Mills that bag animal feed, fertilizer and cement in small plants still stack their sacks by hand. Two people lift up to 50 kg all shift, and they are hard to find and to keep. We make bagging scales and want to sell these customers a gantry bag palletizer line that takes sacks from the bagging machine and delivers finished pallets, with one attendant. We expect to sell 40 lines a year. The works cost should stay near €32,000, or our customers will go on stacking by hand.

Sacks arrive lying flat, in dusty air at 5 to 40 °C, for two shifts a day. They are laid eight to a layer, in alternating patterns, so that the stack binds. The line feeds its own empty pallets, and a forklift collects the full ones. The floor is a plain slab, and no pit may be dug. The customer puts up the fence, and the line must accept its gate switch.

Our works cuts, folds, welds and paints steel, and turns and mills parts up to about a metre long. Suppliers nearby offer castings, forgings, mouldings, gears, heat treatment, plating, large-part machining and control gear.

| Need | Target or limit |
|---|---|
| Sacks | 25 to 50 kg, up to 700 × 480 × 200 mm |
| Pace, pallet changes included | 400 sacks/h |
| Sacks arrive at | 600 mm above the floor |
| Pallets | plastic, 1,850 × 1,350 × 180 mm, three in stock |
| Load on a pallet | 2,000 kg |
| Stack height with pallet | 1,800 mm |
| Pallet collected at | 450 mm at most |
| Bay | 15.5 m long, 3.5 m clear height |
| Mass without goods | 4,000 kg at most |
| Supply | 400 V three-phase, 12 kW; air at 6 bar |
| Electrical safety | IEC 60204-1 |

**Design reasoning**

**Where the height goes**

A stack grows to 1,800 mm, and the roof allows 3,500. If the gripper reaches down to an empty pallet, its column needs about 1.6 m of stroke. Carried over a full stack, the sack and gripper already put the bridge near 2.5 m, and the raised column would stand near 4 m. So the gripper stays high and the pallet moves. Sacks are picked up at 2,345 mm, and a table sinks as the stack grows. The gripper then needs only 80 mm of lift, and the line's highest point, its lifting cylinder, is at 3,136 mm.

The sacks must therefore climb. A receiving belt rises at 4° from 524 mm at its low end, and a ribbed belt then gains 1,650 mm at 22°. At 15° that belt would run 6.15 m along the floor instead of 4.08 m, and the line would be 16 m long. At 22° it is just under 14 m.

**Getting under a sack**

Suction leaks on dusty woven sacks, and side clamps let a soft 50 kg sack sag. I lift from below with two rows of eight bent tines. Eight pickup rollers lie on a 110 mm grid, with a wider gap in the middle. Neighbouring rollers leave 34 mm between them, and a 20 mm tine passes with 7 mm a side. One chain runs underneath the sprockets of seven of them, which leaves the gaps free; the one beyond the stop bar idles.

A press plate holds the sack down with up to 754 N. With a 50 kg sack, each row carries about 620 N. If all of it acts at the tips, 140 mm from the shaft, it tries to open the row with 87 N m. A 63 mm air cylinder gives 1,870 N × 87 mm = 162 N m, and check valves hold it if the air fails. Each tine sees 78 N × 280 mm, or 28 MPa. The tines are stainless, because paint would rub off on the sacks.

Two of the eight sacks in a layer lie crosswise, at alternate ends from layer to layer. A turning axis on the gripper would be one more mass to carry, and it would work inside the gantry's cycle. I put the turner under the pickup rollers instead, where it works while the gantry is away. Each roller is two drums on a thin neck, so a rubber-faced cross can sink between them. It rises 60 mm, which takes its face 13 mm over the stop bar. A soft sack's corners may droop more than that and brush the bar. If they catch on it, the turner needs a longer stroke. A 50 kg sack has an inertia of 3 kg m², so 15 rad/s² takes 45 N m. The gearmotor gives 190.

**Moving the gripper**

Sack, gripper, trolley and bridge come to an estimated 230 kg. At 2.5 m/s² that is 575 N. A 1.5 kW servo gives 18 N m × 2.5 at a 51 mm pulley radius, or 880 N. Its cross shaft drives a toothed belt on each side, which keeps the bridge square with one motor. The trolley has its own 0.75 kW servo. These are the only servos; air cylinders and induction motors do the rest, for the sake of cost.

The bridge beams are 40 × 80 × 4 tube. With half of 150 kg at mid-span, each bends about 1.2 mm, which a sack never notices.

The rails need a straight seat, and the frame is 3.65 m long. Sending it out for machining 40 times a year costs money and transport. I align the rails on a straightedge and pour 2 mm of steel-filled resin under them. The bridge's seats are bedded in the same way.

**A table for two tonnes**

With collection limited to 450 mm, a scissor lift loses. The roller bed takes 136 mm, and two-stage scissors for this stroke, with their arms stacked, are hard to fit into the 314 mm left. The table hangs on four roller chains inside the frame instead, and its rollers carry the pallet at 396 mm.

The hanging load is (2,000 + 38 + 300) kg, or 22.9 kN. That is some 5.7 kN a chain, against 55.6 kN breaking load. At the sprockets' pitch radius of 77 mm it takes 1,770 N m. The worm box gives 990 N m, doubled by a 13:26 chain to 1,980. That margin is thin, but the drive only lowers and holds full stacks; it lifts empty pallets. A counterweight for the table and half the load would add 1,300 kg and break the mass limit. A 4 kW motor moves the table at 0.116 m/s. Twice the speed would need about twice the motor, and would only halve the table's 15 s rise, once a pallet.

The lift shaft is longer than our mills take. I make it from two 400 mm turned stubs welded to an 80 × 10 tube, so only the stubs need keyways. The chain wheel has two keys at about 90 MPa if they share evenly; one alone would see 180. Each lift sprocket takes half the torque through one shorter key, at about 142 MPa. A speed-tripped catch on the far end holds 2,200 N m if the drive lets go. That is too little, because locking a falling table takes at least twice the resting torque, or 3,540 N m. The catch must be a stronger and dearer one, and the shaft, keys and welds must be worked out for the same jolt.

When down, the table stands on six rests. The front chains must stay taut, because a full pallet rolls out over a roller 460 mm ahead of the rests. If only two rollers share 20 kN there, each 88.9 × 3.2 tube sees (5 × 872 − 3.33 × 575) N m over 17.8 cm³, or 137 MPa. This bending reverses at every turn, so the tubes' fatigue life must still be worked out before release.

**Feeding pallets one at a time**

Empty pallets stand on two channels behind a gate bar. Two pawls push the bottom one out, and a 180 mm pallet passes under the bar with 47 mm to spare. On the way back the pawls fold under the next pallet. Lifting forks for the stack would need another drive.

**Making, wiring and putting together**

At 40 lines a year no mould or casting pattern pays. Frames are sawn tube, welded and painted. Steel plate up to 12 mm is laser-cut, 15 and 20 mm is plasma-cut, and guards are folded sheet. Long shafts take clamp hubs or cross pins, since we can't mill their keyways. Bearings, chains, drives and controls are bought, with sealed inserts in the flange units against the dust.

The cabinet is welded into the back panel, just below the level of the pickup deck. Energy chains serve the bridge and trolley, and a hanging loop serves the table. A stop brakes all drives and removes their torque 0.5 s later.

The welded frame comes first, then the lift shaft, table and chains, the turner and rollers, the bridge and trolley, and the gripper from below. Magazine, belts and outfeed follow, then controls and covers. Before anyone works under the table, two 1,850 mm props are stood over its middle rests.

**Check against the brief**

- Sacks: met for weight and reach. Feeding and turning the largest ones is to be tested, because their corners may droop. At 480 mm the guides would leave them no play, so they close to 500 mm, which gives 10 mm a side and centres the sacks less exactly. If the test shows that these sacks need more, the guides' arms slide up to 10 mm further out in their posts; beyond that the guides would meet the side plates of the roller feed. The tine rows leave 740 mm between them, and the largest sacks need places at x 570 and y ±480, inside the reach of 550 and ±500. Their layer overhangs the pallet by 15 mm at each end and 45 mm at each side. Sacks flatter than about 107 mm are carried but not pressed.
- Pace: to be tested. The mean trip is 1.7 m, or 1.9 s each way. With 2 s of gripping and 1 s of allowance, a sack takes 6.8 s. Forty sacks and a 55 s pallet change give about 440 an hour.
- One attendant: to be tested. At 400 sacks an hour and forty to a pallet, a full pallet must be collected every 6 minutes and the stock of three refilled every 18.
- Arrival height: met, with the belt's low end at 524 mm, 76 mm below the sacks that arrive at 600 mm.
- Pallets: met for size and stock; the gate posts hold back four. Pallets under 175 mm are ruled out, because the pawls stand 168 mm above the channels and could catch the next one. The returning pawls may drag smooth pallets backward. After about 170 mm these could lie over the pawls and would no longer be fed, so two posts stop them 60 mm behind their place. The posts are welded to the outside of the channels, clear of the pawls' path.
- Load: missed, because the catch is too weak for a falling table. The drive and chains carry the load by calculation; the lift and its catch are to be load-tested.
- Stack height: met. The opening tines clear a stack of about 1,960 mm. Their tips dip over the sacks already laid alongside, so a sack drops by its own height and about 50 mm more, or 250 mm for the thickest. How neatly soft sacks land is to be tested.
- Collection height: met, 396 mm, with no pit.
- Bay: met, 13.97 m long and 3.14 m high.
- Mass: about 3,300 kg by estimate, to be weighed.
- Supply: met for 400 V and 6 bar; the power drawn is to be tested. The motors' shaft ratings total 11.85 kW, so with their losses they would pass 12 kW if all ran at full load at once. But the lift only lowers full stacks. Raising the table and an empty pallet, 338 kg, takes 0.4 kW at the chains and less than 1 kW at the motor. The other motors are rated 7.85 kW in all, which leaves some 3 kW for losses and controls.
- IEC 60204-1: to be tested. Belts and chains are open, so the line must not run without the customer's fence. The safety relay has terminals for its gate switch.
- Dust, 5 to 40 °C and two shifts a day: to be tested.
- Works cost: not costed. Before I release the line, it must be added up, stronger catch included, and set against the €32,000. Resin-bedded rails, only two servos, the simple magazine and the absence of tooling serve it.

The model that follows doesn't have the stronger catch yet. The jolt must first be worked out from the tripping speed and the stretch of the chains, and then the catch, shaft, keys and welds chosen for it. I won't release the line before that.

design.py (build123d, millimetres) builds the pieces and their assembly, and ends with product, the parts list, where each made piece names the folder of its shop programs. Part 1 of 6:

FILE: design.py
"""Gantry bag palletizer line: infeed belts, turning station, two-axis gantry with tine gripper, lift table, pallet magazine and outfeed."""
import functools
import math
from contextlib import contextmanager

from build123d import *


# X runs from the frame's outfeed face toward the infeed, Y from the line's centre, Z from the floor.
# ---- Frame
FRAME_L, FRAME_W, FRAME_H, POST = 3650, 2300, 2800, 120
OUTER = FRAME_W / 2
INNER, POST_Y = OUTER - POST, OUTER - POST / 2
FOOT, FOOT_T, CAP_T = 200, 12, 6
BASE_TOP, BEAM_UNDER = 150, FRAME_H - POST
UPRIGHT_X = 2450
FASCIA_Z, FASCIA_T, FASCIA_LAP = 2490, 3, 20
COVER_W, SHORT_COVER_Z, COVER_SCREW_PITCH = 260, 420, 800
SHEET, PLATE, PAD_T, HEAVY = 2, 12, 15, 20
PANEL_Y, PANEL_T = 1045, 3
DECK_Z, DECK_XS = 2005, (2525, 3570)
BEARER_X0, BEARER_X1, STATION_Y = 2473, 4780, 330
GATE_Z, GATE_POST_Y, GATE_POST_H = 650, 550, 550
TIE_Z = 50
BASE_VENT, UPRIGHT_VENT, PANEL_RIB_ENDS, PANEL_RIB_Z = (3070, 115), (35, 485), (2700, 3170), 490
# ---- Stock sections
FRAME_TUBE = dict(type="box", w=POST, h=POST, wall=6, r=9)
BEAM_TUBE = dict(type="box", w=50, h=100, wall=4, r=6)
LIGHT_TUBE = dict(type="box", w=40, h=80, wall=4, r=5)
FLAT_TUBE = dict(type="box", w=60, h=40, wall=3, r=4.5)
TUBE_80 = dict(type="box", w=80, h=80, wall=4, r=6)
TUBE_60 = dict(type="box", w=60, h=60, wall=3, r=4.5)
TUBE_50 = dict(type="box", w=50, h=50, wall=3, r=4.5)
TUBE_40 = dict(type="box", w=40, h=40, wall=3, r=4.5)
TUBE_30 = dict(type="box", w=30, h=30, wall=3, r=4.5)
CHANNEL = dict(type="channel", w=120, h=55, wall=8)
# ---- Standard faces
COARSE = {4: 0.7, 5: 0.8, 6: 1, 8: 1.25, 10: 1.5, 12: 1.75, 14: 2, 16: 2, 20: 2.5}  # ISO 261 pitches
SHAFT, HUB_BORE, PIN = 25, 25.03, 8  # bright shafting, the oversize reamer for it, ISO 8752 spring pins
KEYS = {20: (6, 2.8), 25: (8, 3.3), 40: (12, 3.3), 55: (16, 4.3), 60: (18, 4.4)}  # DIN 6885: key width, depth in the hub
KEY_SEATS = {25: (7, 4), 40: (8, 5), 60: (11, 7)}  # DIN 6885: key height, depth in the shaft
LEAD_IN = 0.5
PILLOW_H, PILLOW_BOLTS, PILLOW_FOOT = 47.6, 127, 19  # UCP207
UCFL205 = dict(bore=25, length=130, bolts=99, flange=14, middle=16, hub=68, high=27, grub=6, grub_z=30.8)
UCFL207 = dict(bore=35, length=161, bolts=130, flange=15, middle=19, hub=90, high=34, grub=8, grub_z=38.4)
UCFL208 = dict(bore=40, length=175, bolts=144, flange=15, middle=21, hub=100, high=36, grub=8, grub_z=43.2)
CLEVIS, ROD_FORK = (70, 40.4), (32, 16.2)  # ISO 15552 bore 63, ISO 8140 M16: width, gap
STOP_BOX_BOLTS, ISOLATOR_BOLTS = (40, 54), 48
SQUARE_BOLTS, SQUARE_FLANGE, SQUARE_MIDDLE = 143, 20, 29  # UCF212
RAIL_H, RAIL_SINK, RAIL_PITCH, BLOCK_H, BLOCK_BOLTS = 22, 9, 60, 36, (45, 57)  # size 25 profile rail
CYLINDER_BOLTS, ROD_OUT = 72, 10  # ISO 21287, bore 80
BUSH_BOLTS, WORM_BOLTS, INLINE_BOLTS = 47.4, 67, 117  # sides of the bolt squares of LMF35L, size 63 worm box, 200 flange
GUIDE_ROD, BUSH_D, BUSH_L, BUSH_FLANGE = 35, 52, 135, 10  # LMF35L
WASHERS = {8: (8.4, 16, 1.6), 10: (10.5, 20, 2), 12: (13, 24, 2.5), 14: (15, 28, 2.5), 16: (17, 30, 3)}  # ISO 7089: bore, outside, thickness
CHAIN_10B = dict(pitch=15.875, roller=10.2, inner=9.65, width=18, height=14.8, pin=5.08)  # ISO 606
CHAIN_16A = dict(pitch=25.4, roller=15.9, inner=15.75, width=31, height=24, pin=7.94)
CHAIN_20A = dict(pitch=31.75, roller=19, inner=18.9, width=39, height=30)
BELT_PITCH, BELT_W, BELT_IN, BELT_OUT = 8, 30, 0.7, 2  # 8M toothed belt: land inside and back outside the pitch line
SENSOR_TAB, LIMIT_NOSE, LIMIT_GAP, SERVO_SHAFT, WORM_NECK = 60, 50, 4, 40, 40
CLAMP_BOLTS, SENSOR_BOLTS, SPROCKET_HUB, SPROCKET_PIN, WORM_DEPTH, QUILL_L, GUIDE_ROD_L = (80, 46), 30, 48, 21, 140, 168, 250
# ---- Bridge and trolley
BRIDGE_X, BRIDGE_MIN, PICKUP_X, BRIDGE_MAX = 1440, 550, 2960, 2975
X_RAIL_Y, X_RAIL_L, X_RAIL_MID, X_PAD_H = 1120, 3500, 1790, 18
BEDDING = 2  # cast resin under the rails and the bridge's seats
X_SHAFT, X_SHAFT_X, X_IDLER_X, X_SHAFT_Z, X_MOTOR_Z, X_REDUCTION_Y = 35, 3432, 320, 2750, 2350, 955
X_TEETH, X_WHEEL_TEETH, X_MOTOR_TEETH, Y_TEETH = 40, 70, 28, 28
PULLEY_OUT, X_IDLER_OUT, PULLEY_HUB, PULLEY_SCREW, MOTOR_PLATE, IDLER_BOLTS = 24, 56, 46, 8, 10, 56
CLAMP_HUB_D, CLAMP_SLIT_Z, CLAMP_SCREW = 76, 21, (26, 10, 35)
X_BELT_Y, IDLER_NOSE = OUTER + PLATE + X_IDLER_OUT, 22
STAND_X, STAND_BOLTS = FRAME_L - POST / 2 - X_SHAFT_X, 70
X_SERVO_BOLTS, Y_SERVO_BOLTS = 71, 57
BRIDGE_L, BRIDGE_TOP, BRIDGE_BEAM_X, BRIDGE_BLOCK_X, RISER_H, SHOE_PLATE = 934, 2940, 380, 305, 34, 8
TAB_X, TAB_W, TAB_T = 65, 110, 6
TROLLEY_Y, TROLLEY_REACH, TROLLEY_W, TROLLEY_BLOCK_Y = 150, 500, 280, 95
Y_RAIL_L, Y_PAD_H, Y_PULLEY_Y = 1320, 12, 760
X_RAIL_Z, Y_RAIL_Z = FRAME_H + X_PAD_H + BEDDING, BRIDGE_TOP + Y_PAD_H + BEDDING
TROLLEY_Z = Y_RAIL_Z + BLOCK_H
Y_PLATE_X = -BRIDGE_BEAM_X - LIGHT_TUBE["w"] / 2
Y_BELT_X = Y_PLATE_X - MOTOR_PLATE - PULLEY_OUT
BUFFER_H, X_BUFFER_H, BUFFER_AT, X_BUFFER_Z, STRIKER_T, BRACKET_T = 40, 50, 54, 2760, 30, 10
VALVE_X, VALVE_BOLTS = -150, 130
# ---- Head and gripper
HEAD_STROKE, HEAD_ROD_Y, SPACER_L = 80, 98, 131
TINE_SHAFT_Y, TINE_OPEN, TINE_SWING = 240, 30, 60
GRIP_BEAM_Y, GRIP_BEAM_Z, GRIP_END_X, GRIP_END_T = 168, 162, 300, 6
HEAD_PLATE_Z = GRIP_BEAM_Z + TUBE_40["h"] / 2
TINE_SHAFT_Z = TROLLEY_Z - ROD_OUT - HEAD_STROKE - SPACER_L - HEAD_PLATE_Z
TINES, TINE_PITCH, TINE_D, TINE_DROP, TINE_REACH, TINE_BEND = 8, 110, 20, 200, 280, 40
TINE_BAR, TINE_BAR_L, TINE_BAR_AT, TIE_D, TIE_DROP = 30, 810, (140, -60), 10, 145
HUB_D, HUB_L, HUB_PIN, ARM_X, ARM_T = 45, 36, 26, 344, 10
LEVER, LEVER_X, LEVER_T, PIVOT_D, TINE_STROKE = 100, 150, 15, 16, 100
PRESS_X, PRESS_STROKE, PRESS_DROP, PRESS_BOLTS, PRESS_PLATE, FACING_T = 52, 125, 191, (30, 104), (480, 300, 4), 5
PIVOT_Z = LEVER * math.cos(math.radians(TINE_SWING / 2))
CYLINDER_SPAN = math.hypot(TINE_SHAFT_Y + GRIP_BEAM_Y, LEVER - PIVOT_Z)
TINE_XS = [(k - (TINES - 1) / 2) * TINE_PITCH for k in range(TINES)]
# ---- Turning station and roller feed
SACK_Z, SACK_ROLLER_D, SACK_SPROCKET_Y, SACK_TEETH, FEED_TEETH = 2345, 76, -310, 13, 17
SACK_ROLLER_Z = SACK_Z - SACK_ROLLER_D / 2
COMB_L, COMB_Z, COMB_T, SLOT_W, SLOT_Z = 980, 2035, 6, 40, 2270
COMB_PORT = (2770, 2180)
PICKUP_XS = [PICKUP_X + k * TINE_PITCH for k in range(-TINES // 2, TINES // 2 + 1) if k]
FEED_XS = [3550 + 175 * k for k in range(8)]
FEED_IDLER_XS, FEED_MOTOR = (2575, 4849), (4110, 2165)
SNUBS = [(FEED_MOTOR[0] + s * 85, FEED_MOTOR[1] + 40) for s in (-1, 1)]  # they wrap the chain 159 degrees round the driver
FEED_GUIDE_X, FEED_GUIDE_L, FEED_GUIDE_Z, FEED_GUIDE_H, FEED_POST_XS, FEED_POST_Z, FEED_ARM_Z = 3520, 1370, 2370, 200, (3640, 4510), 2285, 2520
LANE_W, LANE_TAPER = 500, 2.3  # the guides close in toward the pickup
SACK_STOP_X, SACK_STOP_H, COMB_TOP = PICKUP_X - 340, 43, SACK_Z - 3
TURNER_STROKE, TURNER_ROD_Y, TURNER_CYLINDER_X = 60, 150, 130
SPINDLE_KEY_L, SPINDLE_KEY_AT, CROSS_HUB_L, STEADY_BOLTS = 36, 22, 44, 36
CROSS_L, CROSS_W, CROSS_ARM, CROSS_SINK = 600, 560, 60, 4
BEARER_TOP = DECK_Z + BEAM_TUBE["h"]
TURNER_Z = BEARER_TOP - ROD_OUT - TURNER_STROKE - SPACER_L
COUPLING_D, COUPLING_L, COUPLING_GAP, COUPLING_SCREW, COUPLING_FLAG, INLINE_SHAFT = 50, 80, 6, 20, 64, 45
SPINDLE_Z, CROSS_Z = TURNER_Z + INLINE_SHAFT, SACK_Z - CROSS_SINK - FACING_T - ARM_T
PICKUP_TUBE, PICKUP_WALL, PICKUP_ENDS, NECK_D = 76.1, 3.2, (CROSS_ARM / 2 + 8, 292), 30
HEAD_SEAT, HEAD_SEAT_L = 70.5, 22
# ---- Lift
LIFT_X, LIFT_Z, LIFT_TEETH, LIFT_Y, LIFT_ROW, LIFT_HUB = 2345, 262, 19, 1088, 22, 82
LIFT_TOP_Z, LIFT_FRONT_X = LIFT_Z + 90.5 * CHAIN_16A["pitch"], LIFT_X - 81 * CHAIN_16A["pitch"]
LIFT_SHAFT, LIFT_CHEEK_T, LIFT_DRIVE_Y, WHEEL_TEETH, PINION_TEETH = 60, 20, -1264, 26, 13
STUB_SPIGOT, STUB_COLLAR, STUB_END, KEY_L, WHEEL_KEY_L, WHEEL_HUB_L = 80, 80, 1350, 70, 100, 111
STUB_BEVEL, IDLER_SCREW_L, IDLER_SCREW_HEAD = 9, 110, 36
WHEEL_KEY_Y = STUB_END - WHEEL_KEY_L / 2 - 5
WORM_X, WORM_Y, WORM_Z, WORM_OFFSET, WORM_TOP, WORM_FEET, WORM_FEET_X = 2786, -1120, 340, 135, 505, (310, 190), 45
WORM_SHAFT, PINION_HUB = 55, (-35, 50)
SLIDE_L, SLIDE_W, SLIDE_BOLTS, SLIDE_SET, DRAW_GAP = 510, WORM_FEET[1] + 44, (430, 160), 10, 28
CATCH_H, CATCH_BOLTS, CATCH_FOOT = 130, 300, 16
PROP_X, PROP_L, PROP_Z, PROP_YS, PROP_HOOK_XS = 230, 1850, 80, (40, 104), (550, 1750)
GUIDE_BAR_XS, GUIDE_BAR_Z, GUIDE_BAR_W = (POST, UPRIGHT_X), 200, 60
LIFT_ANCHOR, PUSH_ANCHOR = dict(d=16, head=26, length=121), dict(d=10, head=15, length=70)  # from the chain's pin
SEAT_W, SEAT_AT, LUG_W = 60, 64, 100
LOW_PIN_Z, HIGH_PIN_Z, FRONT_PIN_Z = (LIFT_Z + k * CHAIN_16A["pitch"] for k in (3, 14, 5))  # the chains' ends
# ---- Table and pallet rollers
TABLE_X0, TABLE_X1, TABLE_W, TABLE_Z, TABLE_STROKE = 150, 2300, 1900, 260, 1750
TABLE_TOP, MEMBER_Z = TABLE_Z + BEAM_TUBE["h"], 324
TABLE_SIDE_Y, TABLE_INSIDE = (TABLE_W - BEAM_TUBE["w"]) / 2, TABLE_W / 2 - BEAM_TUBE["w"]
SHOE_L, SHOE_T, SHOE_PLAY, SHOE_BOLTS, SLEEVE_D, SLEEVE_L = 136, 20, 1.5, (92, 124), 20, 22
TABLE_STOP_Z = TABLE_TOP + SHOE_PLATE + SHOE_T + TABLE_STROKE
ROLLER_D, ROLLER_WALL, ROLLER_Z, ROLLER_Y, ROLLER_ENDS, DISC_T = 88.9, 3.2, 351.5, 872, (-845, 765), 6
ROLLER_AXLE, ROLLER_TEETH, ROLLER_ROWS = 35, 15, (805, 832)
ROLLER_HUB, ROLLER_HEAD_T, ROLLER_SPIGOT, ROLLER_BEVEL, ROLLER_NECK_R = 54, 10, 6, 2.5, 5
PALLET_Z = ROLLER_Z + ROLLER_D / 2
TABLE_ROLLER_XS = [495 + 29 * CHAIN_10B["pitch"] * k for k in range(4)]
OUTFEED_ROLLER_XS = [-2155 + 25 * CHAIN_10B["pitch"] * k for k in range(6)]
ROLLER_MOTOR_Y, ROLLER_MOTOR_Z = 770, 226
ROLLER_MOTOR_BACK = math.sqrt((16 * CHAIN_10B["pitch"]) ** 2 - (ROLLER_Z - ROLLER_MOTOR_Z) ** 2)
OUTFEED_X0, OUTFEED_X1, OUTFEED_LOW_Z, OUTFEED_BAY = -2275, -40, 65, 496
OUTFEED_LEG_XS = [OUTFEED_ROLLER_XS[0] + OUTFEED_BAY * k for k in range(5)]
PAD_Z = ROLLER_Z - PILLOW_H - PAD_T
# ---- Pallet magazine
MAGAZINE_X0, MAGAZINE_X1, MAGAZINE_Y, MAGAZINE_LEG_XS, MAGAZINE_LEG_Y = 2480, 6150, 570, (3050, 4110, 5780), 540
MAGAZINE_TOP = PALLET_Z - 3  # the rollers lift the pallet off the channels
MAGAZINE_Z = MAGAZINE_TOP - CHANNEL["w"]
PUSH_SHAFT_XS, PUSH_Z, PUSH_CHAIN_Y = (2600, 2600 + 219 * CHAIN_10B["pitch"]), 323, 470
PAWL_X, PAWL_Y, PAWL_LEAN, PAWL_TAIL, PAWL_SHAFT, PUSH_STROKE = 5900, 425, 12, 95, 30, 3000
FINGER_W, FINGER_ENDS = 46, (48, 248)
PUSH_BAR_X, SLED_ENDS, SLED_Y, SLED_BOLTS, YOKE_H, YOKE_HOLE = -70, (-150, 60), 530, (-125, 40), 36, 30
PUSH_PIN_X, PUSH_RAIL_ENDS = 6.5 * CHAIN_10B["pitch"], (2720, 5960)
SIDE_GUIDE_Y, SIDE_GUIDE_Z, SIDE_GUIDE_H, OUTRIGGER_Z, ROUND_FOOT_T = 715, 830, 140, 220, 10
BACK_STOP_X = 5540  # the pawls need the pallets to end before 5650
# ---- Belt conveyors
INCLINE_HEAD, INCLINE_ANGLE, INCLINE_L = (5020, 2285), 22, 4400
RECEIVER_HEAD, RECEIVER_ANGLE, RECEIVER_L = (9310, 620), 4, 2300
DRUM_D, DRUM_WALL, DRUM_L, CONVEYOR_BELT_W, CONVEYOR_BELT_T, RIB_PITCH = 120, 4, 670, 650, 4, 330
DRUM_AXLE, DRUM_DISC_T, LAGGING_T, CROWN, DRUM_KEY_L = 40, 12, 5, 1, 28
STRINGER_Y, STRINGER_END, TAKE_UP_BOLTS, TAKE_UP_L, TAKE_UP, JACK_X = 370, 100, (140, 250), 345, (-15, 55), 365
STRINGER_IN, STRINGER_OUT = STRINGER_Y - LIGHT_TUBE["w"] / 2, STRINGER_Y + LIGHT_TUBE["w"] / 2
DRUM_BEARING_Y = STRINGER_OUT + PLATE
AXLE_END, STANDOFF_L, JAW_Z, JAW_L, JAW_HUB = DRUM_BEARING_Y + 55, 155, 13, 90, 35
DRUM_MOTOR_Y = DRUM_BEARING_Y + STANDOFF_L
DRUM_KEY_Z = JAW_Z + JAW_L - JAW_HUB / 2 - DRUM_MOTOR_Y
GUIDE_H, GUIDE_L, GUIDE_X, GUIDE_Z, GUIDE_BACK, GUIDE_ROD_Z, GUIDE_ROD_D, GUIDE_POST = 130, 2140, 20, 72, 80, 80, 16, 30
GUIDE_ROD_XS = [340 + 1175 * k for k in range(4)]
GUIDE_POST_Y, STRAP_SCREWS = STRINGER_OUT - GUIDE_POST / 2, 36
BED_L, CRUSH_TUBE_D = 2100, 16
INCLINE_LEG_X, BRACE_Z, RECEIVER_LEG_XS = 8470, 440, (9450, 10450, 11430)
PAN_X, PAN_L, PAN_DEPTH, STATION_BOX_X = 355, 700, 230, 1240
# ---- Cabinet
CABINET_X, CABINET_Y, CABINET_Z, CABINET_W, CABINET_D, CABINET_H, CABINET_R = 3070, 950, 1275, 860, 300, 1240, 32
GEAR_BOLTS, GEAR_T, GEAR_BAR, DOOR_BOLT_X, DOOR_BOLTS = (760, 1100), 4, 30, CABINET_W / 2 + 27, 900
DOOR_GAP, SEAL_W, SEAL_T, SILL_W, DOOR_RIB_X, DOOR_RIB_L = 5, 10, 7, 25, 310, 1100
DOOR_SCREW_YS = (-DOOR_BOLTS / 2, 0, DOOR_BOLTS / 2)
HINGE_X, HINGE_D, HINGE_L, HINGE_PIN, HINGE_LIFT = 460, 14, 80, 8, 29
RESISTOR_AT, RESISTOR_BOLTS = (2830, 2200), 424
ENTRY_Y, ENTRY_BOLTS, LANES, LANE_PITCH = 1190, 740, 30, 23
DEVICES = {  # width, height, depth, places on the gear plate
    "breakers": (290, 90, 75, [(-200, 330)]), "contactor": (55, 90, 95, [(10, 330), (90, 330)]), "safety relay": (45, 100, 115, [(180, 330)]),
    "power supply": (65, 125, 115, [(280, 330)]), "controller": (200, 100, 90, [(220, 70)]), "x drive": (85, 180, 180, [(-110, 70)]),
    "y drive": (60, 180, 170, [(0, 70)]), "lift inverter": (140, 220, 170, [(-280, 70)]),
    "inverter": (72, 150, 140, [(-270 + 90 * k, -180) for k in range(7)]), "drive breakers": (540, 90, 75, [(0, -372)]), "terminals": (720, 50, 50, [(0, -480), (0, 490)])}
DOOR_SCREEN, DOOR_STOP, DOOR_ISOLATOR, DOOR_FAN, SCREEN_BOLTS, FAN_BOLTS = (0, 200), (250, 60), (-250, 60), (0, -380), 208, 240
DOOR_FILTER, STOP_BOX_Z = (0, 430), 1100
# ---- Cable ways
TRAY_LIP, TOW_L, TOW_T, TOW_X, TABLE_TOW_X = 22, 285, 8, 200, 2120
TOW_AT, CARRIER_W, CARRIER_H, CARRIER_END, CARRIER_BOLTS = 219, 122, 30, 60, 40  # energy chains
X_CARRIER, Y_CARRIER = (2330, X_RAIL_Y - TUBE_40["w"] / 2 + TOW_AT), (530, 130)  # their fixed ends
X_TRAY_ENDS, X_TRAY_W, X_TRAY_Z = (400, 2680), 235, 2610
Y_TRAY_ENDS, Y_TRAY_W = (-960, 960), 200
DECK_TRAY_ENDS, DECK_TRAY_W, DECK_TRAY_Z = (120, INNER), 545, 1975
LIFT_CABLE_Y = WORM_Y + SLIDE_W / 2 + 30  # the lift motor's cables rise clear of its bed
# ---- Sacks and pallets
# The gripper takes sacks up to 700 x 480 x 200; the magazine feeds pallets 175 to 220 high.
SACK_L, SACK_W, SACK_H, LAYERS, STACK_X = 690, 460, 122, 7, -1140
PALLET_NOSE_X = 345  # on the table; the outermost sacks then lie 30 inside the bridge's reach
WOOD_PALLET, PLASTIC_PALLET, EMPTY_PALLETS, EMPTY_X = (1800, 1350, 75), (1850, 1350, 180), 3, 4555

STEEL, STAINLESS = "mild steel S235", "stainless steel 304"
GREY, YELLOW, RED, DARK, ZINC = "#d3d7da paint", "#fbdc0a paint", "#cf4f2c paint", "#33312f paint", "zinc steel"
CABINET_GREY, ROLLER_GREY, MOTOR_GREY = "#a9aeb0 paint", "#6b6b70 paint", "#6f767b paint"
UP, DOWN, REAR, FRONT, FAR, NEAR = (0, 0, 1), (0, 0, -1), (1, 0, 0), (-1, 0, 0), (0, 1, 0), (0, -1, 0)
SIDES = (-1, 1)
BASE, CORNER = (Align.CENTER, Align.CENTER, Align.MIN), (Align.MIN, Align.MIN)
FLIP = Rot(180, 0, 0)


# ======== The parts list, and features that many pieces share
PIECES, FEATURES = {}, []


def listed(name, entry):
    """Enters a piece in the parts list, with the stock, holes and threads that its function gives it."""
    def enter(build):
        @functools.cache
        @functools.wraps(build)
        def maker():
            FEATURES.append(maker.features)
            part = build()
            FEATURES.pop()
            return part
        maker.name, maker.entry, maker.features = name, entry, {"holes": [], "threads": []}
        PIECES[name] = maker
        return maker
    return enter


def made(name, finish=GREY, material=STEEL):
    return listed(name, {"folder": name.lower().replace(" ", "_").replace("-", "_"), "material": material, "finish": finish})


def bought(name, sold_as, finish="steel", material="steel", **more):
    return listed(name, {"bought": sold_as, "material": material, "finish": finish, **more})


def grid(dx, dy, z=0, x=0, y=0):
    """The corners of a bolt pattern; two points if one side is 0."""
    return sorted({(x + i * dx / 2, y + j * dy / 2, z) for i in SIDES for j in SIDES})


def round_bar(d):
    return dict(type="round", d=d)


def flat_bar(w, h):
    return dict(type="rect", w=w, h=h)


def pipe(d, wall):
    return dict(type="tube", d=d, wall=wall)


def sawn(section, axis, start, end):
    """A length of stock along X or Z."""
    FEATURES[-1]["stock"] = {"section": section, "axis": axis, "from": start, "to": end}
    kind, wall = section["type"], section.get("wall")
    with BuildSketch({"X": Plane.YZ, "Z": Plane.XY}[axis].offset(start)) as face:
        if kind == "box":
            RectangleRounded(section["w"], section["h"], section["r"])
            RectangleRounded(section["w"] - 2 * wall, section["h"] - 2 * wall, section["r"] - wall, mode=Mode.SUBTRACT)
        elif kind == "channel":
            Rectangle(section["w"], section["h"], align=(Align.CENTER, Align.MIN))
            with Locations((0, wall)):
                Rectangle(section["w"] - 2 * wall, section["h"], align=(Align.CENTER, Align.MIN), mode=Mode.SUBTRACT)
        elif kind == "rect":
            Rectangle(section["w"], section["h"])
        else:
            Circle(section["d"] / 2)
            if wall:
                Circle(section["d"] / 2 - wall, mode=Mode.SUBTRACT)
    extrude(face.sketch, amount=end - start)


def folded(line, thickness, length, radii=None):
    """Sheet bent along Z; line runs through the middle of its thickness."""
    radii = radii or [1.5 * thickness] * (len(line) - 2)
    FEATURES[-1]["fold"] = {"line": line, "thickness": thickness, "radii": radii, "length": length}
    with BuildSketch() as face:
        with BuildLine():
            FilletPolyline(*line, radius=[radius + thickness / 2 for radius in radii])
        trace(line_width=thickness)
    extrude(face.sketch, amount=length, dir=UP)


def turned(*profile):
    """A body of revolution about Z through (radius, z) points."""
    FEATURES[-1]["profile"] = profile
    with BuildSketch(Plane.XZ) as face:
        Polygon(*profile, align=None)
    revolve(face.sketch, Axis.Z)


def barrel(d, z0, z1, mode=Mode.ADD):
    with Locations((0, 0, z0)):
        Cylinder(d / 2, z1 - z0, align=BASE, mode=mode)


def block(x0, x1, y0, y1, z0, z1, mode=Mode.ADD):
    with Locations((x0, y0, z0)):
        Box(x1 - x0, y1 - y0, z1 - z0, align=Align.MIN, mode=mode)


def drilled(d, depth, points, along=UP, tap=False):
    FEATURES[-1]["holes"] += [{"at": p, "along": along, "d": d, "depth": depth, "tap": tap} for p in points]
    with Locations(*[Plane(p, z_dir=along).location for p in points]):
        Cylinder(d / 2, depth, align=BASE, mode=Mode.SUBTRACT)


def countersunk(d, head, depth, points, along=UP):
    """Holes with a 90 degree seat."""
    drilled(d, depth, points, along)
    for hole in FEATURES[-1]["holes"][-len(points):]:
        hole["countersink"] = head
    with Locations(*[Plane(p, z_dir=along).location for p in points]):
        Cone(head / 2, 0, head / 2, align=BASE, mode=Mode.SUBTRACT)


def thread(d, start, end, male=False):
    FEATURES[-1]["threads"].append({"male": male, "d": d, "pitch": COARSE[d], "from": tuple(start), "to": tuple(end)})


def tapped(d, depth, points, along=UP):
    drilled(d, depth, points, along, tap=True)
    for p in points:
        thread(d, p, Vector(p) + Vector(along) * depth)


def tapped_blind(d, depth, points, along=UP):
    """The tap drill goes three pitches past the thread."""
    tapped(d, depth, points, along)
    core, floor = (d - COARSE[d]) / 2, depth + 3 * COARSE[d]
    for hole in FEATURES[-1]["holes"][-len(points):]:
        hole["point"] = floor + 0.6 * core
    with Locations(*[Plane(p, z_dir=along).location * Pos(0, 0, floor) for p in points]):
        Cylinder(core, floor, align=(Align.CENTER, Align.CENTER, Align.MAX), mode=Mode.SUBTRACT)
        Cone(core, 0, 0.6 * core, align=BASE, mode=Mode.SUBTRACT)


def shafting(d, z0, z1):
    """Bright bar with a lead-in at each end."""
    FEATURES[-1]["stock"] = {"section": round_bar(d), "axis": "Z", "from": z0, "to": z1}
    turned((0, z0), (d / 2 - LEAD_IN, z0), (d / 2, z0 + LEAD_IN), (d / 2, z1 - LEAD_IN), (d / 2 - LEAD_IN, z1), (0, z1))


def key_seats(d, *seats, side=1):
    """Keyways (middle, length) for keys DIN 6885 A, on the +X or -X side of a shaft along Z."""
    sink = KEY_SEATS[d][1]
    FEATURES[-1].setdefault("keyways", []).append((d, side, seats))
    with BuildSketch(Plane.YZ.offset(side * (d / 2 - sink))) as face:
        for z, length in seats:
            with Locations((0, z)):
                SlotOverall(length, KEYS[d][0], rotation=90)
    extrude(face.sketch, amount=side * sink, mode=Mode.SUBTRACT)


def pin_holes(d, *zs):
    """Cross holes for spring pins, through a round of diameter d that lies along Z."""
    drilled(PIN, d, [(0, d / 2, z) for z in zs], NEAR)


def keyway(bore, z0, z1, twin=False):
    """A hub's DIN 6885 keyway toward X; twin: and a second one opposite."""
    width, depth = KEYS[bore]
    block(-twin * (bore / 2 + depth), bore / 2 + depth, -width / 2, width / 2, z0, z1, Mode.SUBTRACT)


def keyed_bore(bore, hub, z0, z1, screw_z, twin=False):
    """A bore with its keyway, and an M8 set screw from Y."""
    barrel(bore, z0, z1, Mode.SUBTRACT)
    keyway(bore, z0, z1, twin)
    tapped(8, (hub - bore) / 2 + 2, [(0, hub / 2, screw_z)], NEAR)


def keyed_shaft(d, z0, z1, key_from):
    width, depth = KEYS[d]
    barrel(d - 0.02, z0, z1)
    block(0, d / 2 + depth - 0.3, 0.01 - width / 2, width / 2 - 0.01, key_from, z1 - 3)


def race(d, z0, z1, middle, room=False):
    """The turning part of a bought unit with its row of balls as a ring, or the room for it"""
    play, mode = (0.05, Mode.SUBTRACT) if room else (0, Mode.ADD)
    barrel(d + 2 * play, z0 - play, z1 + play, mode)
    barrel(d + 8 + 2 * play, middle - 4 - play, middle + 4 + play, mode)


def chain_radius(chain, teeth):
    return chain["pitch"] / 2 / math.sin(math.pi / teeth)


def pulley_radius(teeth):
    return teeth * BELT_PITCH / (2 * math.pi)


def runs(wheels, grow=0):
    """The straight runs of a loop round wheels (x, y, radius), listed counter-clockwise; a wheel outside the loop has a negative radius."""
    lines = []
    for (x0, y0, r0), (x1, y1, r1) in zip(wheels, wheels[1:] + wheels[:1]):
        turn = math.atan2(y1 - y0, x1 - x0) - math.acos((r0 - r1) / math.hypot(x1 - x0, y1 - y0))
        out = Vector(math.cos(turn), math.sin(turn))
        lines.append((Vector(x0, y0) + out * (r0 + grow), Vector(x1, y1) + out * (r1 + grow)))
    return lines


def band(wheels, inside, outside):
    """The side view of a belt or chain round its wheels."""
    with BuildSketch() as face:
        for grow, mode in ((outside, Mode.ADD), (-inside, Mode.SUBTRACT)):
            lines = runs(wheels, grow)
            with BuildLine():
                for (a, b), (c, _) in zip(lines, lines[1:] + lines[:1]):
                    Line(a, b)
                    TangentArc(b, c, tangent=b - a)
            make_face(mode=mode)
    return face.sketch


def chain_links(size, side_view, lines, sprockets, ends=()):
    clear = [(Vector(x, y), chain_radius(size, abs(n)) + 0.6 * size["pitch"]) for x, y, n in sprockets] + [(Vector(p), 0.9 * size["pitch"]) for p in ends]
    pins = [a + (b - a).normalized() * k * size["pitch"] for a, b in lines for k in range(0, int((b - a).length / size["pitch"]), 1 if (b - a).length < 600 else 3)]
    with BuildPart() as chain:
        for z in (-size["width"] / 2, size["inner"] / 2):
            extrude(Pos(0, 0, z) * side_view, amount=(size["width"] - size["inner"]) / 2, dir=UP)
        with Locations(*[p for p in pins if all((p - c).length > r for c, r in clear)]):
            Cylinder(size["roller"] / 2, size["inner"])
        for end in ends:
            with Locations(end):
                Cylinder(size["roller"] / 2, size["inner"])
    return chain.part


def roller_chain(size, *sprockets, passes=()):
    """A closed chain round sprockets (x, y, teeth); those with negative teeth lie outside it, and those it passes mesh with a straight run."""
    wheels = [(x, y, chain_radius(size, n)) for x, y, n in sprockets]
    return chain_links(size, band(wheels, size["height"] / 2, size["height"] / 2), runs(wheels), [*sprockets, *passes])


def open_chain(size, start, end, *sprockets):
    """A chain from start round sprockets (x, y, teeth) to end."""
    lines = runs([(*start, 0), *[(x, y, chain_radius(size, n)) for x, y, n in sprockets], (*end, 0)])[:-1]
    with BuildSketch() as face:
        with BuildLine():
            for a, b in lines:
                Line(a, b)
            for (a, b), (c, _) in zip(lines, lines[1:]):
                TangentArc(b, c, tangent=b - a)
        trace(line_width=size["height"])
        with Locations(start, end):
            Circle(0.45 * size["height"])
    return chain_links(size, face.sketch, lines, sprockets, (start, end))


def toothed_belt(*pulleys):
    """A closed 8M belt round pulleys (x, y, teeth), drawn to its tooth roots"""
    with BuildPart() as belt:
        extrude(band([(x, y, pulley_radius(n)) for x, y, n in pulleys], BELT_IN, BELT_OUT), amount=BELT_W / 2, both=True)
    return belt.part


def sprocket_rim(chain, teeth, z):
    radius, pitch = chain_radius(chain, teeth), chain["pitch"]
    with BuildSketch(Plane.XY.offset(z)) as face:
        Circle(radius + 0.25 * pitch)
        with PolarLocations(radius + 0.1 * pitch, teeth):
            Circle(0.42 * pitch, mode=Mode.SUBTRACT)
    extrude(face.sketch, amount=chain["inner"] / 2 - 0.1, both=True)


def pulley_rim(teeth):
    tip, half = pulley_radius(teeth) - BELT_IN, BELT_W / 2 + 2
    with BuildSketch() as face:
        Circle(tip)
        with PolarLocations(tip - 0.8, teeth):
            Circle(2.6, mode=Mode.SUBTRACT)
    extrude(face.sketch, amount=half, both=True)
    barrel(2 * tip + 7, half, half + 2)  # flanges
    barrel(2 * tip + 7, -half - 2, -half)


@functools.cache
def finned_motor(d, length):
    """An IEC motor along Z from its flange, with the terminal box toward Y."""
    with BuildPart() as motor:
        barrel(d, 0, 0.07 * d)
        barrel(0.84 * d, 0, 0.7 * length)
        with BuildSketch(Plane.XY.offset(0.14 * length)):
            with PolarLocations(0.44 * d, 20):
                Rectangle(0.11 * d, 0.025 * d)
        extrude(amount=0.52 * length)
        barrel(d, 0.68 * length, length)  # fan cowl
        fillet(motor.edges().group_by(Axis.Z)[-1], 0.09 * d)
        with Locations((0, 0, length)):
            with GridLocations(0.1 * d, 0, 6, 1):
                Box(0.05 * d, 0.5 * d, 6, mode=Mode.SUBTRACT)  # air grille
        block(-0.27 * d, 0.27 * d, 0.3 * d, 0.72 * d, 0.18 * length, 0.56 * length)
    return motor.part


# ======== Frame
def cover_screw_heights(bottom):
    return [(bottom + FASCIA_Z) / 2 + k * COVER_SCREW_PITCH for k in (-1, 0, 1)]


@made("Frame foot")
def make_frame_foot():
    with BuildPart() as foot:
        with BuildSketch():
            with Locations((30, 30)):
                RectangleRounded(FOOT, FOOT, 10)
        extrude(amount=FOOT_T)
        drilled(18, FOOT_T, [(98, 98, 0)])  # M16 floor anchor
    return foot.part


@made("Front post")
def make_front_post():
    with BuildPart() as post:
        sawn(FRAME_TUBE, "Z", FOOT_T, FRAME_H - CAP_T)
        tapped(6, FRAME_TUBE["wall"], [(POST / 2, 0, z) for z in cover_screw_heights(BASE_TOP)], FRONT)
    return post.part


@made("Rear post")
def make_rear_post():
    with BuildPart() as post:
        sawn(FRAME_TUBE, "Z", FOOT_T, FRAME_H - CAP_T)
    return post.part


@made("Post cap")
def make_post_cap():
    with BuildPart() as cap:
        with BuildSketch():
            RectangleRounded(POST, POST, FRAME_TUBE["r"])
        extrude(amount=CAP_T)
        drilled(8, CAP_T, [(0, 0, 0)])  # vent
    return cap.part


@made("Upright")
def make_upright():
    with BuildPart() as upright:
        sawn(FRAME_TUBE, "Z", BASE_TOP, BEAM_UNDER)
        tapped(6, FRAME_TUBE["wall"], [(-POST / 2, 0, z) for z in cover_screw_heights(SHORT_COVER_Z)], REAR)
        drilled(12, FRAME_TUBE["wall"], [(UPRIGHT_VENT[0], -POST / 2, UPRIGHT_VENT[1])], FAR)  # vent
    return upright.part


@made("Base beam")
def make_base_beam():
    with BuildPart() as beam:
        sawn(FRAME_TUBE, "X", POST, FRAME_L - POST)
        drilled(25, FRAME_TUBE["wall"], [(BASE_VENT[0], -POST / 2, BASE_VENT[1] - BASE_TOP + POST / 2)], FAR)  # vent
    return beam.part


def top_beam(side):
    z, face, inward = X_SHAFT_Z - FRAME_H + POST / 2, side * POST / 2, (0, -side, 0)
    with BuildPart() as beam:
        sawn(FRAME_TUBE, "X", POST, FRAME_L - POST)
        drilled(42, POST, [(X_SHAFT_X, face, z)], inward)
        drilled(32, FRAME_TUBE["wall"], [(X_IDLER_X, face, z)], inward)
        drilled(16, POST if side > 0 else FRAME_TUBE["wall"], [(X_SHAFT_X + s * UCFL207["bolts"] / 2, face, z) for s in SIDES], inward)
        drilled(9, FRAME_TUBE["wall"], [(x, face, h) for x, h, _ in grid(IDLER_BOLTS, IDLER_BOLTS, 0, X_IDLER_X, z)], inward)
    return beam.part


@made("Near top beam")
def make_near_top_beam():
    return top_beam(-1)


@made("Far top beam")
def make_far_top_beam():
    return top_beam(1)


@made("Nut plate")
def make_nut_plate():
    """Welded inside a top beam, behind a shaft bearing or an idler"""
    with BuildPart() as plate:
        with BuildSketch():
            RectangleRounded(UCFL207["bolts"] + 44, 80, 8)
        extrude(amount=PLATE)
        drilled(42, PLATE, [(0, 0, 0)])
        tapped(14, PLATE, grid(UCFL207["bolts"], 0))
        tapped(8, PLATE, grid(IDLER_BOLTS, IDLER_BOLTS))
    return plate.part


@made("Cross beam")
def make_cross_beam():
    with BuildPart() as beam:
        sawn(FRAME_TUBE, "X", -INNER, INNER)
    return beam.part


@made("Fascia")
def make_fascia():
    with BuildPart() as fascia:
        with BuildSketch():
            with Locations((POST - FASCIA_LAP, 0)):
                RectangleRounded(UPRIGHT_X - POST + 2 * FASCIA_LAP, BEAM_UNDER - FASCIA_Z + FASCIA_LAP, 2, align=CORNER)
        extrude(amount=FASCIA_T)
    return fascia.part


@made("Back panel", CABINET_GREY)
def make_back_panel():
    x0, x1 = UPRIGHT_X + POST, FRAME_L - POST
    with BuildPart() as panel:
        with BuildSketch():
            Polygon((x0, BASE_TOP + 60), (x0 + 150, BASE_TOP + 60), (x0 + 150, 410), (x0 + 610, 410), (x0 + 610, 610), (x1, 610), (x1, BEAM_UNDER), (x0, BEAM_UNDER), align=None)
            with Locations((DECK_XS[1] - BEAM_TUBE["w"] / 2 - DECK_TRAY_W, DECK_TRAY_Z - 8)):
                RectangleRounded(DECK_TRAY_W - 120, 40, 12, align=CORNER, mode=Mode.SUBTRACT)  # cable way to the deck
            with Locations((CABINET_X, CABINET_Z)):
                Rectangle(CABINET_W + 0.4, CABINET_H + 2 * SHEET + 0.4, mode=Mode.SUBTRACT)
        extrude(amount=PANEL_T)
        drilled(6, PANEL_T, grid(RESISTOR_BOLTS, 0, 0, *RESISTOR_AT))
    return panel.part


@made("Back panel rib", ROLLER_GREY)
def make_back_panel_rib():
    with BuildPart() as rib:
        sawn(CHANNEL, "Z", *PANEL_RIB_ENDS)
    return rib.part


@made("Base tie")
def make_base_tie():
    with BuildPart() as tie:
        sawn(FLAT_TUBE, "X", -INNER, INNER)
    return tie.part


@made("Table rest")
def make_table_rest():
    with BuildPart() as rest:
        sawn(TUBE_40, "Z", TIE_Z + FLAT_TUBE["h"] / 2, TABLE_Z)
    return rest.part


@made("Service prop", YELLOW)
def make_service_prop():
    """Two of them are stood over the middle table rests before anyone works under the table"""
    with BuildPart() as prop:
        sawn(TUBE_50, "X", 0, PROP_L)
    return prop.part


@made("Prop hook")
def make_prop_hook():
    with BuildPart() as hook:
        with BuildSketch():
            with Locations((0, -30)):
                Rectangle(PROP_YS[1] + 42, 80, align=CORNER)
            with Locations(*[(y, 0) for y in PROP_YS]):
                Rectangle(TUBE_50["w"] + 2, 60, align=(Align.CENTER, Align.MIN), mode=Mode.SUBTRACT)
        extrude(amount=SHOE_PLATE)
    return hook.part


@made("Sensor post")
def make_sensor_post():
    with BuildPart() as post:
        sawn(flat_bar(40, 20), "Z", BASE_TOP, PALLET_Z - SENSOR_TAB / 2)
    return post.part


@made("Stop box pad")
def make_stop_box_pad():
    with BuildPart() as pad:
        with BuildSketch():
            RectangleRounded(74, 84, 3)
        extrude(amount=CAP_T)
        tapped(4, CAP_T, grid(*STOP_BOX_BOLTS))
    return pad.part


@made("Deck beam")
def make_deck_beam():
    with BuildPart() as beam:
        sawn(BEAM_TUBE, "X", -INNER, INNER)
    return beam.part


@made("Deck bearer")
def make_deck_bearer():
    with BuildPart() as bearer:
        sawn(BEAM_TUBE, "X", BEARER_X0, BEARER_X1)
    return bearer.part


@made("Gate bar")
def make_gate_bar():
    with BuildPart() as bar:
        sawn(TUBE_60, "X", -INNER, INNER)
    return bar.part


@made("Gate post")
def make_gate_post():
    with BuildPart() as post:
        sawn(TUBE_60, "Z", 0, GATE_POST_H)
    return post.part


def rail_holes(length, z):
    count = int((length - 16) // RAIL_PITCH) + 1
    return [((k - (count - 1) / 2) * RAIL_PITCH, 0, z) for k in range(count)]


def rail_pad(length, height):
    with BuildPart() as pad:
        sawn(flat_bar(30, height), "X", -length / 2, length / 2)
        tapped(6, height, rail_holes(length, height / 2), DOWN)
    return pad.part


@made("X rail pad", ROLLER_GREY)
def make_x_rail_pad():
    return rail_pad(X_RAIL_L, X_PAD_H)


@made("Table guide bar")
def make_table_guide_bar():
    with BuildPart() as bar:
        sawn(flat_bar(GUIDE_BAR_W, PLATE), "Z", GUIDE_BAR_Z, TABLE_STOP_Z + BUFFER_H)
    return bar.part


@made("Sprocket cheek")
def make_sprocket_cheek():
    reach = BEAM_UNDER - LIFT_TOP_Z
    with BuildPart() as cheek:
        with BuildSketch():
            Polygon((-35, 0), (35, 0), (60, reach), (-60, reach), align=None)
            Circle(35)
        extrude(amount=PLATE)
        countersunk(20.5, IDLER_SCREW_HEAD, PLATE, [(0, 0, PLATE)], DOWN)  # the open tines pass close by
    return cheek.part


@made("Tapped sprocket cheek")
def make_tapped_sprocket_cheek():
    reach = BEAM_UNDER - LIFT_TOP_Z
    with BuildPart() as cheek:
        with BuildSketch():
            Polygon((-35, 0), (35, 0), (50, reach), (-50, reach), align=None)
            Circle(35)
        extrude(amount=HEAVY)
        tapped(20, HEAVY, [(0, 0, 0)])
    return cheek.part


def lift_bearing_plate(toe):
    with BuildPart() as plate:
        with BuildSketch():
            with Locations((-105, -200)):
                RectangleRounded(290, 305, 12, align=CORNER)
            with Locations((-105 - toe, -200)):
                RectangleRounded(290, 88, 12, align=CORNER)
            with Locations((0, 100)):
                SlotCenterToCenter(200, LIFT_SHAFT + 12, rotation=90, mode=Mode.SUBTRACT)  # the shaft drops in here
        extrude(amount=LIFT_CHEEK_T)
        tapped(16, LIFT_CHEEK_T, grid(SQUARE_BOLTS, SQUARE_BOLTS))
    return plate.part


@made("Lift bearing plate")
def make_lift_bearing_plate():
    return lift_bearing_plate(0)


@made("Catch bearing plate")
def make_catch_bearing_plate():
    return lift_bearing_plate(80)


@made("Catch stand")
def make_catch_stand():
    reach = WHEEL_KEY_Y - OUTER - LIFT_CHEEK_T
    with BuildPart() as stand:
        sawn(flat_bar(40, 60), "X", 0, reach + 40)
        tapped_blind(16, 34, [(reach, 0, 30)], DOWN)
    return stand.part


@made("Worm box bed")
def make_worm_box_bed():
    with BuildPart() as bed:
        with BuildSketch():
            with Locations((SLIDE_SET - SLIDE_L / 2, 0)):
                RectangleRounded(SLIDE_L + 50, SLIDE_W, 12, align=(Align.MIN, Align.CENTER))
        extrude(amount=LIFT_CHEEK_T)
        tapped(16, LIFT_CHEEK_T, grid(*SLIDE_BOLTS, x=SLIDE_SET))
    return bed.part


@made("Worm box slide", "#3a5048 paint")
def make_worm_box_slide():
    with BuildPart() as plate:
        with BuildSketch():
            RectangleRounded(SLIDE_L, SLIDE_W, 12)
            with GridLocations(*SLIDE_BOLTS, 2, 2):
                SlotOverall(50, 25, mode=Mode.SUBTRACT)  # slots to tension the drive chain
        extrude(amount=HEAVY)
        tapped(16, HEAVY, grid(*WORM_FEET))
        tapped_blind(10, 34, [(SLIDE_L / 2, 0, HEAVY / 2)], FRONT)
    return plate.part


@made("Draw lug")
def make_draw_lug():
    with BuildPart() as lug:
        sawn(flat_bar(50, 25), "X", 0, HEAVY)
        drilled(11, HEAVY, [(0, 0, (HEAVY - 25) / 2)], REAR)
    return lug.part


def chain_cover(bottom):
    half = SHEET / 2
    with BuildPart() as cover:
        folded([(half, 80), (half, half), (COVER_W - half, half), (COVER_W - half, 16)], SHEET, FASCIA_Z - bottom)
        drilled(7, SHEET, [(0, POST / 2, z - bottom) for z in cover_screw_heights(bottom)], REAR)
    return cover.part


@made("Long chain cover", YELLOW)
def make_long_chain_cover():
    return chain_cover(BASE_TOP)


@made("Short chain cover", YELLOW)
def make_short_chain_cover():
    return chain_cover(SHORT_COVER_Z)


def buffer_bracket(width, stud):
    with BuildPart() as bracket:
        with BuildSketch():
            Rectangle(width, BUFFER_AT, align=(Align.CENTER, Align.MAX))
            Circle(width / 2)
        extrude(amount=HEAVY)
        tapped(stud, HEAVY, [(0, 0, 0)])
    return bracket.part


@made("Buffer bracket")
def make_buffer_bracket():
    return buffer_bracket(40, 8)


@made("Bridge stop bracket")
def make_bridge_stop_bracket():
    return buffer_bracket(60, 10)


@made("Table stop")
def make_table_stop():
    """It wraps the post's corner above the guide bar"""
    with BuildPart() as stop:
        with BuildSketch() as outline:
            Polygon((-BUFFER_AT - 80, -46), (24, -46), (24, 24), (-BUFFER_AT, 44), (-BUFFER_AT, PLATE / 2), (-BUFFER_AT - 80, PLATE / 2), align=None)
            fillet(outline.vertices().filter_by(lambda v: v.X > 0 or v.Y < 0), 12)
        extrude(amount=HEAVY)
        tapped(8, HEAVY, [(0, 0, 0)])
    return stop.part


@made("Sensor tab")
def make_sensor_tab():
    with BuildPart() as tab:
        with BuildSketch():
            RectangleRounded(SENSOR_TAB, SENSOR_TAB, 3)
        extrude(amount=CAP_T)
        tapped(4, CAP_T, grid(SENSOR_BOLTS, 0))
    return tab.part


# ======== Bridge drive, bridge and trolley
@made("X idler plate", DARK)
def make_x_idler_plate():
    with BuildPart() as plate:
        with BuildSketch():
            RectangleRounded(110, 92, 10)
            with GridLocations(IDLER_BOLTS, IDLER_BOLTS, 2, 2):
                SlotOverall(21, 9, mode=Mode.SUBTRACT)  # slots to tension the belt
        extrude(amount=PLATE)
        tapped(12, PLATE, [(0, 0, 0)])
    return plate.part


@made("X cross shaft", "bright steel", "steel C45")
def make_x_cross_shaft():
    with BuildPart() as shaft:
        shafting(X_SHAFT, -X_BELT_Y - PULLEY_HUB, X_BELT_Y + PULLEY_HUB)
    return shaft.part


@made("X servo stand")
def make_x_servo_stand():
    with BuildPart() as stand:
        sawn(flat_bar(100, 100), "Z", X_REDUCTION_Y - PULLEY_OUT, INNER)
        tapped_blind(10, 20, grid(STAND_BOLTS, STAND_BOLTS, X_REDUCTION_Y - PULLEY_OUT))
    return stand.part


@made("X servo plate")
def make_x_servo_plate():
    with BuildPart() as plate:
        with BuildSketch():
            with Locations((-70, -70)):
                RectangleRounded(STAND_X + 124, 140, 10, align=CORNER)
            with Locations(*grid(STAND_BOLTS, STAND_BOLTS, x=STAND_X)):
                SlotOverall(23, 11, rotation=90, mode=Mode.SUBTRACT)  # slots to tension the belt
        extrude(amount=MOTOR_PLATE)
        drilled(80.3, MOTOR_PLATE, [(0, 0, 0)])
        drilled(9, MOTOR_PLATE, grid(X_SERVO_BOLTS, X_SERVO_BOLTS))
    return plate.part


@made("Bridge beam", RED)
def make_bridge_beam():
    with BuildPart() as beam:
        sawn(LIGHT_TUBE, "X", TUBE_40["w"] / 2 - X_RAIL_Y, X_RAIL_Y - TUBE_40["w"] / 2)
    return beam.part


@made("Bridge end", RED)
def make_bridge_end():
    with BuildPart() as end:
        sawn(TUBE_40, "X", -BRIDGE_L / 2, BRIDGE_L / 2)
    return end.part

@made("Bridge seat", RED)
def make_bridge_seat():
    with BuildPart() as seat:
        with BuildSketch():
            RectangleRounded(80, 84, 5)
        extrude(amount=SHOE_PLATE)
        drilled(9, SHOE_PLATE, grid(*BLOCK_BOLTS))
    return seat.part


@made("Bridge riser", "aluminium", "aluminium 6061-T6")
def make_bridge_riser():
    with BuildPart() as riser:
        sawn(flat_bar(80, 75), "Z", 0, RISER_H)
        drilled(9, RISER_H, grid(*BLOCK_BOLTS))
    return riser.part


@made("Belt tab", RED)
def make_belt_tab():
    y, z = X_RAIL_Y + TUBE_40["w"] / 2 + TAB_T / 2, X_SHAFT_Z + pulley_radius(X_TEETH) + BELT_OUT
    with BuildPart() as tab:
        folded([(y, BRIDGE_TOP - 10), (y, z + TAB_T / 2), (X_BELT_Y + 35, z + TAB_T / 2)], TAB_T, TAB_W)
        tapped(6, TAB_T, [(X_BELT_Y + v, z, TAB_W / 2 + u) for u, v, _ in grid(*CLAMP_BOLTS)], FAR)
    return tab.part


@made("Bridge striker", RED)
def make_bridge_striker():
    with BuildPart() as striker:
        sawn(flat_bar(STRIKER_T, X_BUFFER_H), "Z", X_BUFFER_Z - X_BUFFER_H / 2, BRIDGE_TOP - 10)
    return striker.part


@made("Y rail pad", RED)
def make_y_rail_pad():
    return rail_pad(Y_RAIL_L, Y_PAD_H)


Y_PULLEY_Z = TROLLEY_Z + PLATE + pulley_radius(Y_TEETH) + BELT_OUT


@made("Y servo plate", RED)
def make_y_servo_plate():
    with BuildPart() as plate:
        with BuildSketch():
            with Locations((0, 48)):
                RectangleRounded(96, Y_PULLEY_Z - BRIDGE_TOP + 108, 8, align=(Align.CENTER, Align.MAX))
        extrude(amount=MOTOR_PLATE)
        drilled(50.3, MOTOR_PLATE, [(0, 0, 0)])
        drilled(6.6, MOTOR_PLATE, grid(Y_SERVO_BOLTS, Y_SERVO_BOLTS))
    return plate.part


@made("Y idler plate", RED)
def make_y_idler_plate():
    with BuildPart() as plate:
        with BuildSketch():
            with Locations((0, 30)):
                RectangleRounded(80, Y_PULLEY_Z - BRIDGE_TOP + 90, 8, align=(Align.CENTER, Align.MAX))
            SlotOverall(29, 13, mode=Mode.SUBTRACT)  # slot to tension the belt
        extrude(amount=MOTOR_PLATE)
    return plate.part


def lifter_holes(cylinder_x, rod_y):
    """The seats of a lifting cylinder, its two ball bushes and its valve block."""
    drilled(34, PLATE, [(cylinder_x, 0, 0)])
    drilled(11, PLATE, grid(CYLINDER_BOLTS, CYLINDER_BOLTS, x=cylinder_x))
    drilled(BUSH_D + 0.5, PLATE, grid(0, 2 * rod_y))
    tapped(6, PLATE, [p for s in SIDES for p in grid(BUSH_BOLTS, BUSH_BOLTS, y=s * rod_y)])
    tapped(5, PLATE, grid(0, VALVE_BOLTS, x=VALVE_X))


@made("Trolley plate", RED)
def make_trolley_plate():
    with BuildPart() as plate:
        with BuildSketch():
            RectangleRounded(2 * BRIDGE_BEAM_X + 90, TROLLEY_W, 12)
            with Locations((Y_BELT_X + 15, 0)):
                RectangleRounded(100, TAB_W, 8)
            with Locations((210, 0)):
                RectangleRounded(200, 130, 30, mode=Mode.SUBTRACT)  # hose window
        extrude(amount=PLATE)
        drilled(9, PLATE, [p for x, y, _ in grid(2 * BRIDGE_BEAM_X, 2 * TROLLEY_BLOCK_Y) for p in grid(*BLOCK_BOLTS[::-1], 0, x, y)])
        tapped(6, PLATE, grid(*CLAMP_BOLTS[::-1], x=Y_BELT_X))
        lifter_holes(0, HEAD_ROD_Y)
    return plate.part


# ======== Gripper
@made("Spacer tube", ZINC)
def make_spacer_tube():
    with BuildPart() as spacer:
        sawn(pipe(25, 6), "Z", 0, SPACER_L)
    return spacer.part


@made("Head plate", CABINET_GREY)
def make_head_plate():
    with BuildPart() as plate:
        with BuildSketch():
            RectangleRounded(90, 2 * GRIP_BEAM_Y + 16, 6)
            with Locations((PRESS_X, 0)):
                RectangleRounded(66, 140, 6)
        extrude(amount=PLATE)
        drilled(13, PLATE, [(0, 0, 0), *grid(0, 2 * HEAD_ROD_Y)])
        drilled(9, PLATE, grid(*PRESS_BOLTS, x=PRESS_X))
    return plate.part


def press_sheet(thickness, screw_hole):
    with BuildPart() as sheet:
        with BuildSketch():
            RectangleRounded(*PRESS_PLATE[:2], 40)
        extrude(amount=thickness)
        drilled(24, thickness, [(0, 0, 0)])  # the head's screw goes in through here
        drilled(screw_hole, thickness, grid(*PRESS_BOLTS, x=PRESS_X))
    return sheet.part


@made("Press plate", CABINET_GREY)
def make_press_plate():
    """It holds the sack down on the tines"""
    return press_sheet(PRESS_PLATE[2], 9)


@made("Press facing", "black rubber", "rubber NR")
def make_press_facing():
    return press_sheet(FACING_T, 18)


@made("Gripper beam", CABINET_GREY)
def make_gripper_beam():
    with BuildPart() as beam:
        sawn(TUBE_40, "X", -GRIP_END_X, GRIP_END_X)
    return beam.part


@made("Gripper end plate", CABINET_GREY)
def make_gripper_end_plate():
    wide, narrow, top = TINE_SHAFT_Y + 70, GRIP_BEAM_Y + 30, HEAD_PLATE_Z + 6
    with BuildPart() as plate:
        with BuildSketch() as outline:
            half = [(TINE_SHAFT_Y - 75, -38), (wide, -38), (wide, 30), (narrow, top), (0, top), (0, top - 70), (GRIP_BEAM_Y - 50, top - 70)]
            Polygon(*half, align=None)
            mirror(about=Plane.YZ)
            fillet(outline.vertices().filter_by(lambda v: abs(v.X) > 1), 8)
        extrude(amount=GRIP_END_T)
        drilled(32, GRIP_END_T, grid(2 * TINE_SHAFT_Y, 0))
        drilled(15, GRIP_END_T, [p for s in SIDES for p in grid(UCFL205["bolts"], 0, x=s * TINE_SHAFT_Y)])
    return plate.part


@made("Cylinder lug", CABINET_GREY)
def make_cylinder_lug():
    with BuildPart() as lug:
        sawn(flat_bar(30, 40), "X", -PIVOT_D, GRIP_BEAM_Z - TUBE_40["h"] / 2 - PIVOT_Z)
        drilled(PIVOT_D, 40, [(0, 0, -20)])
    return lug.part


def sleeve(d, length):
    bore = HUB_BORE / 2
    turned((bore + 0.5, 0), (d / 2 - 0.5, 0), (d / 2, 0.5), (d / 2, length - 0.5), (d / 2 - 0.5, length), (bore + 0.5, length), (bore, length - 0.5), (bore, 0.5))


@made("Hub", "stainless steel", STAINLESS)
def make_hub():
    with BuildPart() as hub:
        sleeve(HUB_D, HUB_L)
        pin_holes(HUB_D, HUB_PIN)
    return hub.part


@made("Tine shaft", "bright steel", "alloy steel 42CrMo4")
def make_tine_shaft():
    with BuildPart() as shaft:
        shafting(SHAFT, -ARM_X - HUB_L - 4, ARM_X + HUB_L + 4)
        pin_holes(SHAFT, -ARM_X - HUB_PIN, LEVER_X - LEVER_T / 2 + HUB_PIN, ARM_X + HUB_PIN)
    return shaft.part


@made("Tine lever", "stainless steel", STAINLESS)
def make_tine_lever():
    with BuildPart() as lever:
        with BuildSketch():
            Circle(34)
            Polygon((-22, 0), (22, 0), (PIVOT_D, LEVER), (-PIVOT_D, LEVER), align=None)
            with Locations((0, LEVER)):
                Circle(PIVOT_D)
        extrude(amount=LEVER_T)
        drilled(HUB_D + 0.2, LEVER_T, [(0, 0, 0)])
        drilled(PIVOT_D, LEVER_T, [(0, LEVER, 0)])
    return lever.part


@made("Swing arm", "stainless steel", STAINLESS)
def make_swing_arm():
    with BuildPart() as arm:
        with BuildSketch():
            Circle(34)
            SlotCenterPoint(Vector(TINE_BAR_AT) / 2, TINE_BAR_AT, 36)
            with Locations(TINE_BAR_AT):
                Circle(32)
                Rectangle(TINE_BAR + 0.2, TINE_BAR + 0.2, mode=Mode.SUBTRACT)
        extrude(amount=ARM_T)
        drilled(HUB_D + 0.2, ARM_T, [(0, 0, 0)])
    return arm.part


@made("Tine bar", "stainless steel", STAINLESS)
def make_tine_bar():
    with BuildPart() as bar:
        sawn(flat_bar(TINE_BAR, TINE_BAR), "Z", -TINE_BAR_L / 2, TINE_BAR_L / 2)
        drilled(TINE_D, TINE_BAR, [(0, TINE_BAR / 2, z) for z in TINE_XS], NEAR)
    return bar.part


@made("Tine", "stainless steel", STAINLESS)
def make_tine():
    with BuildPart() as tine:
        with BuildLine():
            FilletPolyline((0, TINE_BAR / 2), (0, -TINE_DROP), (-TINE_REACH, -TINE_DROP), radius=TINE_BEND)
        with BuildSketch(Plane.XZ.offset(-TINE_BAR / 2)):
            Circle(TINE_D / 2)
        sweep()
        chamfer(tine.faces().filter_by(GeomType.PLANE).edges(), 2)
    return tine.part


@made("Tine tie rod", "stainless steel", STAINLESS)
def make_tine_tie_rod():
    with BuildPart() as rod:
        sawn(round_bar(TIE_D), "Z", -TINE_BAR_L / 2, TINE_BAR_L / 2)
    return rod.part


# ======== Turning station and roller feed
FEED_IDLER_Z = SACK_ROLLER_Z - 2 * chain_radius(CHAIN_10B, SACK_TEETH)


def comb_plate(idler):
    with BuildPart() as plate:
        with BuildSketch():
            with Locations((PICKUP_X, COMB_Z)):
                RectangleRounded(COMB_L, COMB_TOP - COMB_Z, 4, align=(Align.CENTER, Align.MIN))
            with Locations(*[(PICKUP_X + x, SLOT_Z) for x in TINE_XS]):
                RectangleRounded(SLOT_W, 100, 8, align=(Align.CENTER, Align.MIN), mode=Mode.SUBTRACT)
        extrude(amount=COMB_T)
        drilled(11, COMB_T, [(x, SACK_ROLLER_Z, 0) for x in PICKUP_XS] + idler)
        drilled(25, COMB_T, [(*COMB_PORT, 0)])  # port to the turner's valves
    return plate.part


@made("Comb plate")
def make_comb_plate():
    return comb_plate([(FEED_IDLER_XS[0], FEED_IDLER_Z, 0)])


@made("Station end panel")
def make_station_end_panel():
    with BuildPart() as panel:
        with BuildSketch():
            Rectangle(2 * STATION_Y, COMB_TOP - COMB_Z, align=(Align.CENTER, Align.MIN))
            with Locations((0, SLOT_Z - COMB_Z)):
                with GridLocations(TINE_PITCH, 0, 5, 1):
                    RectangleRounded(2 * SLOT_W, 100, 8, align=(Align.CENTER, Align.MIN), mode=Mode.SUBTRACT)
        extrude(amount=PANEL_T)
    return panel.part
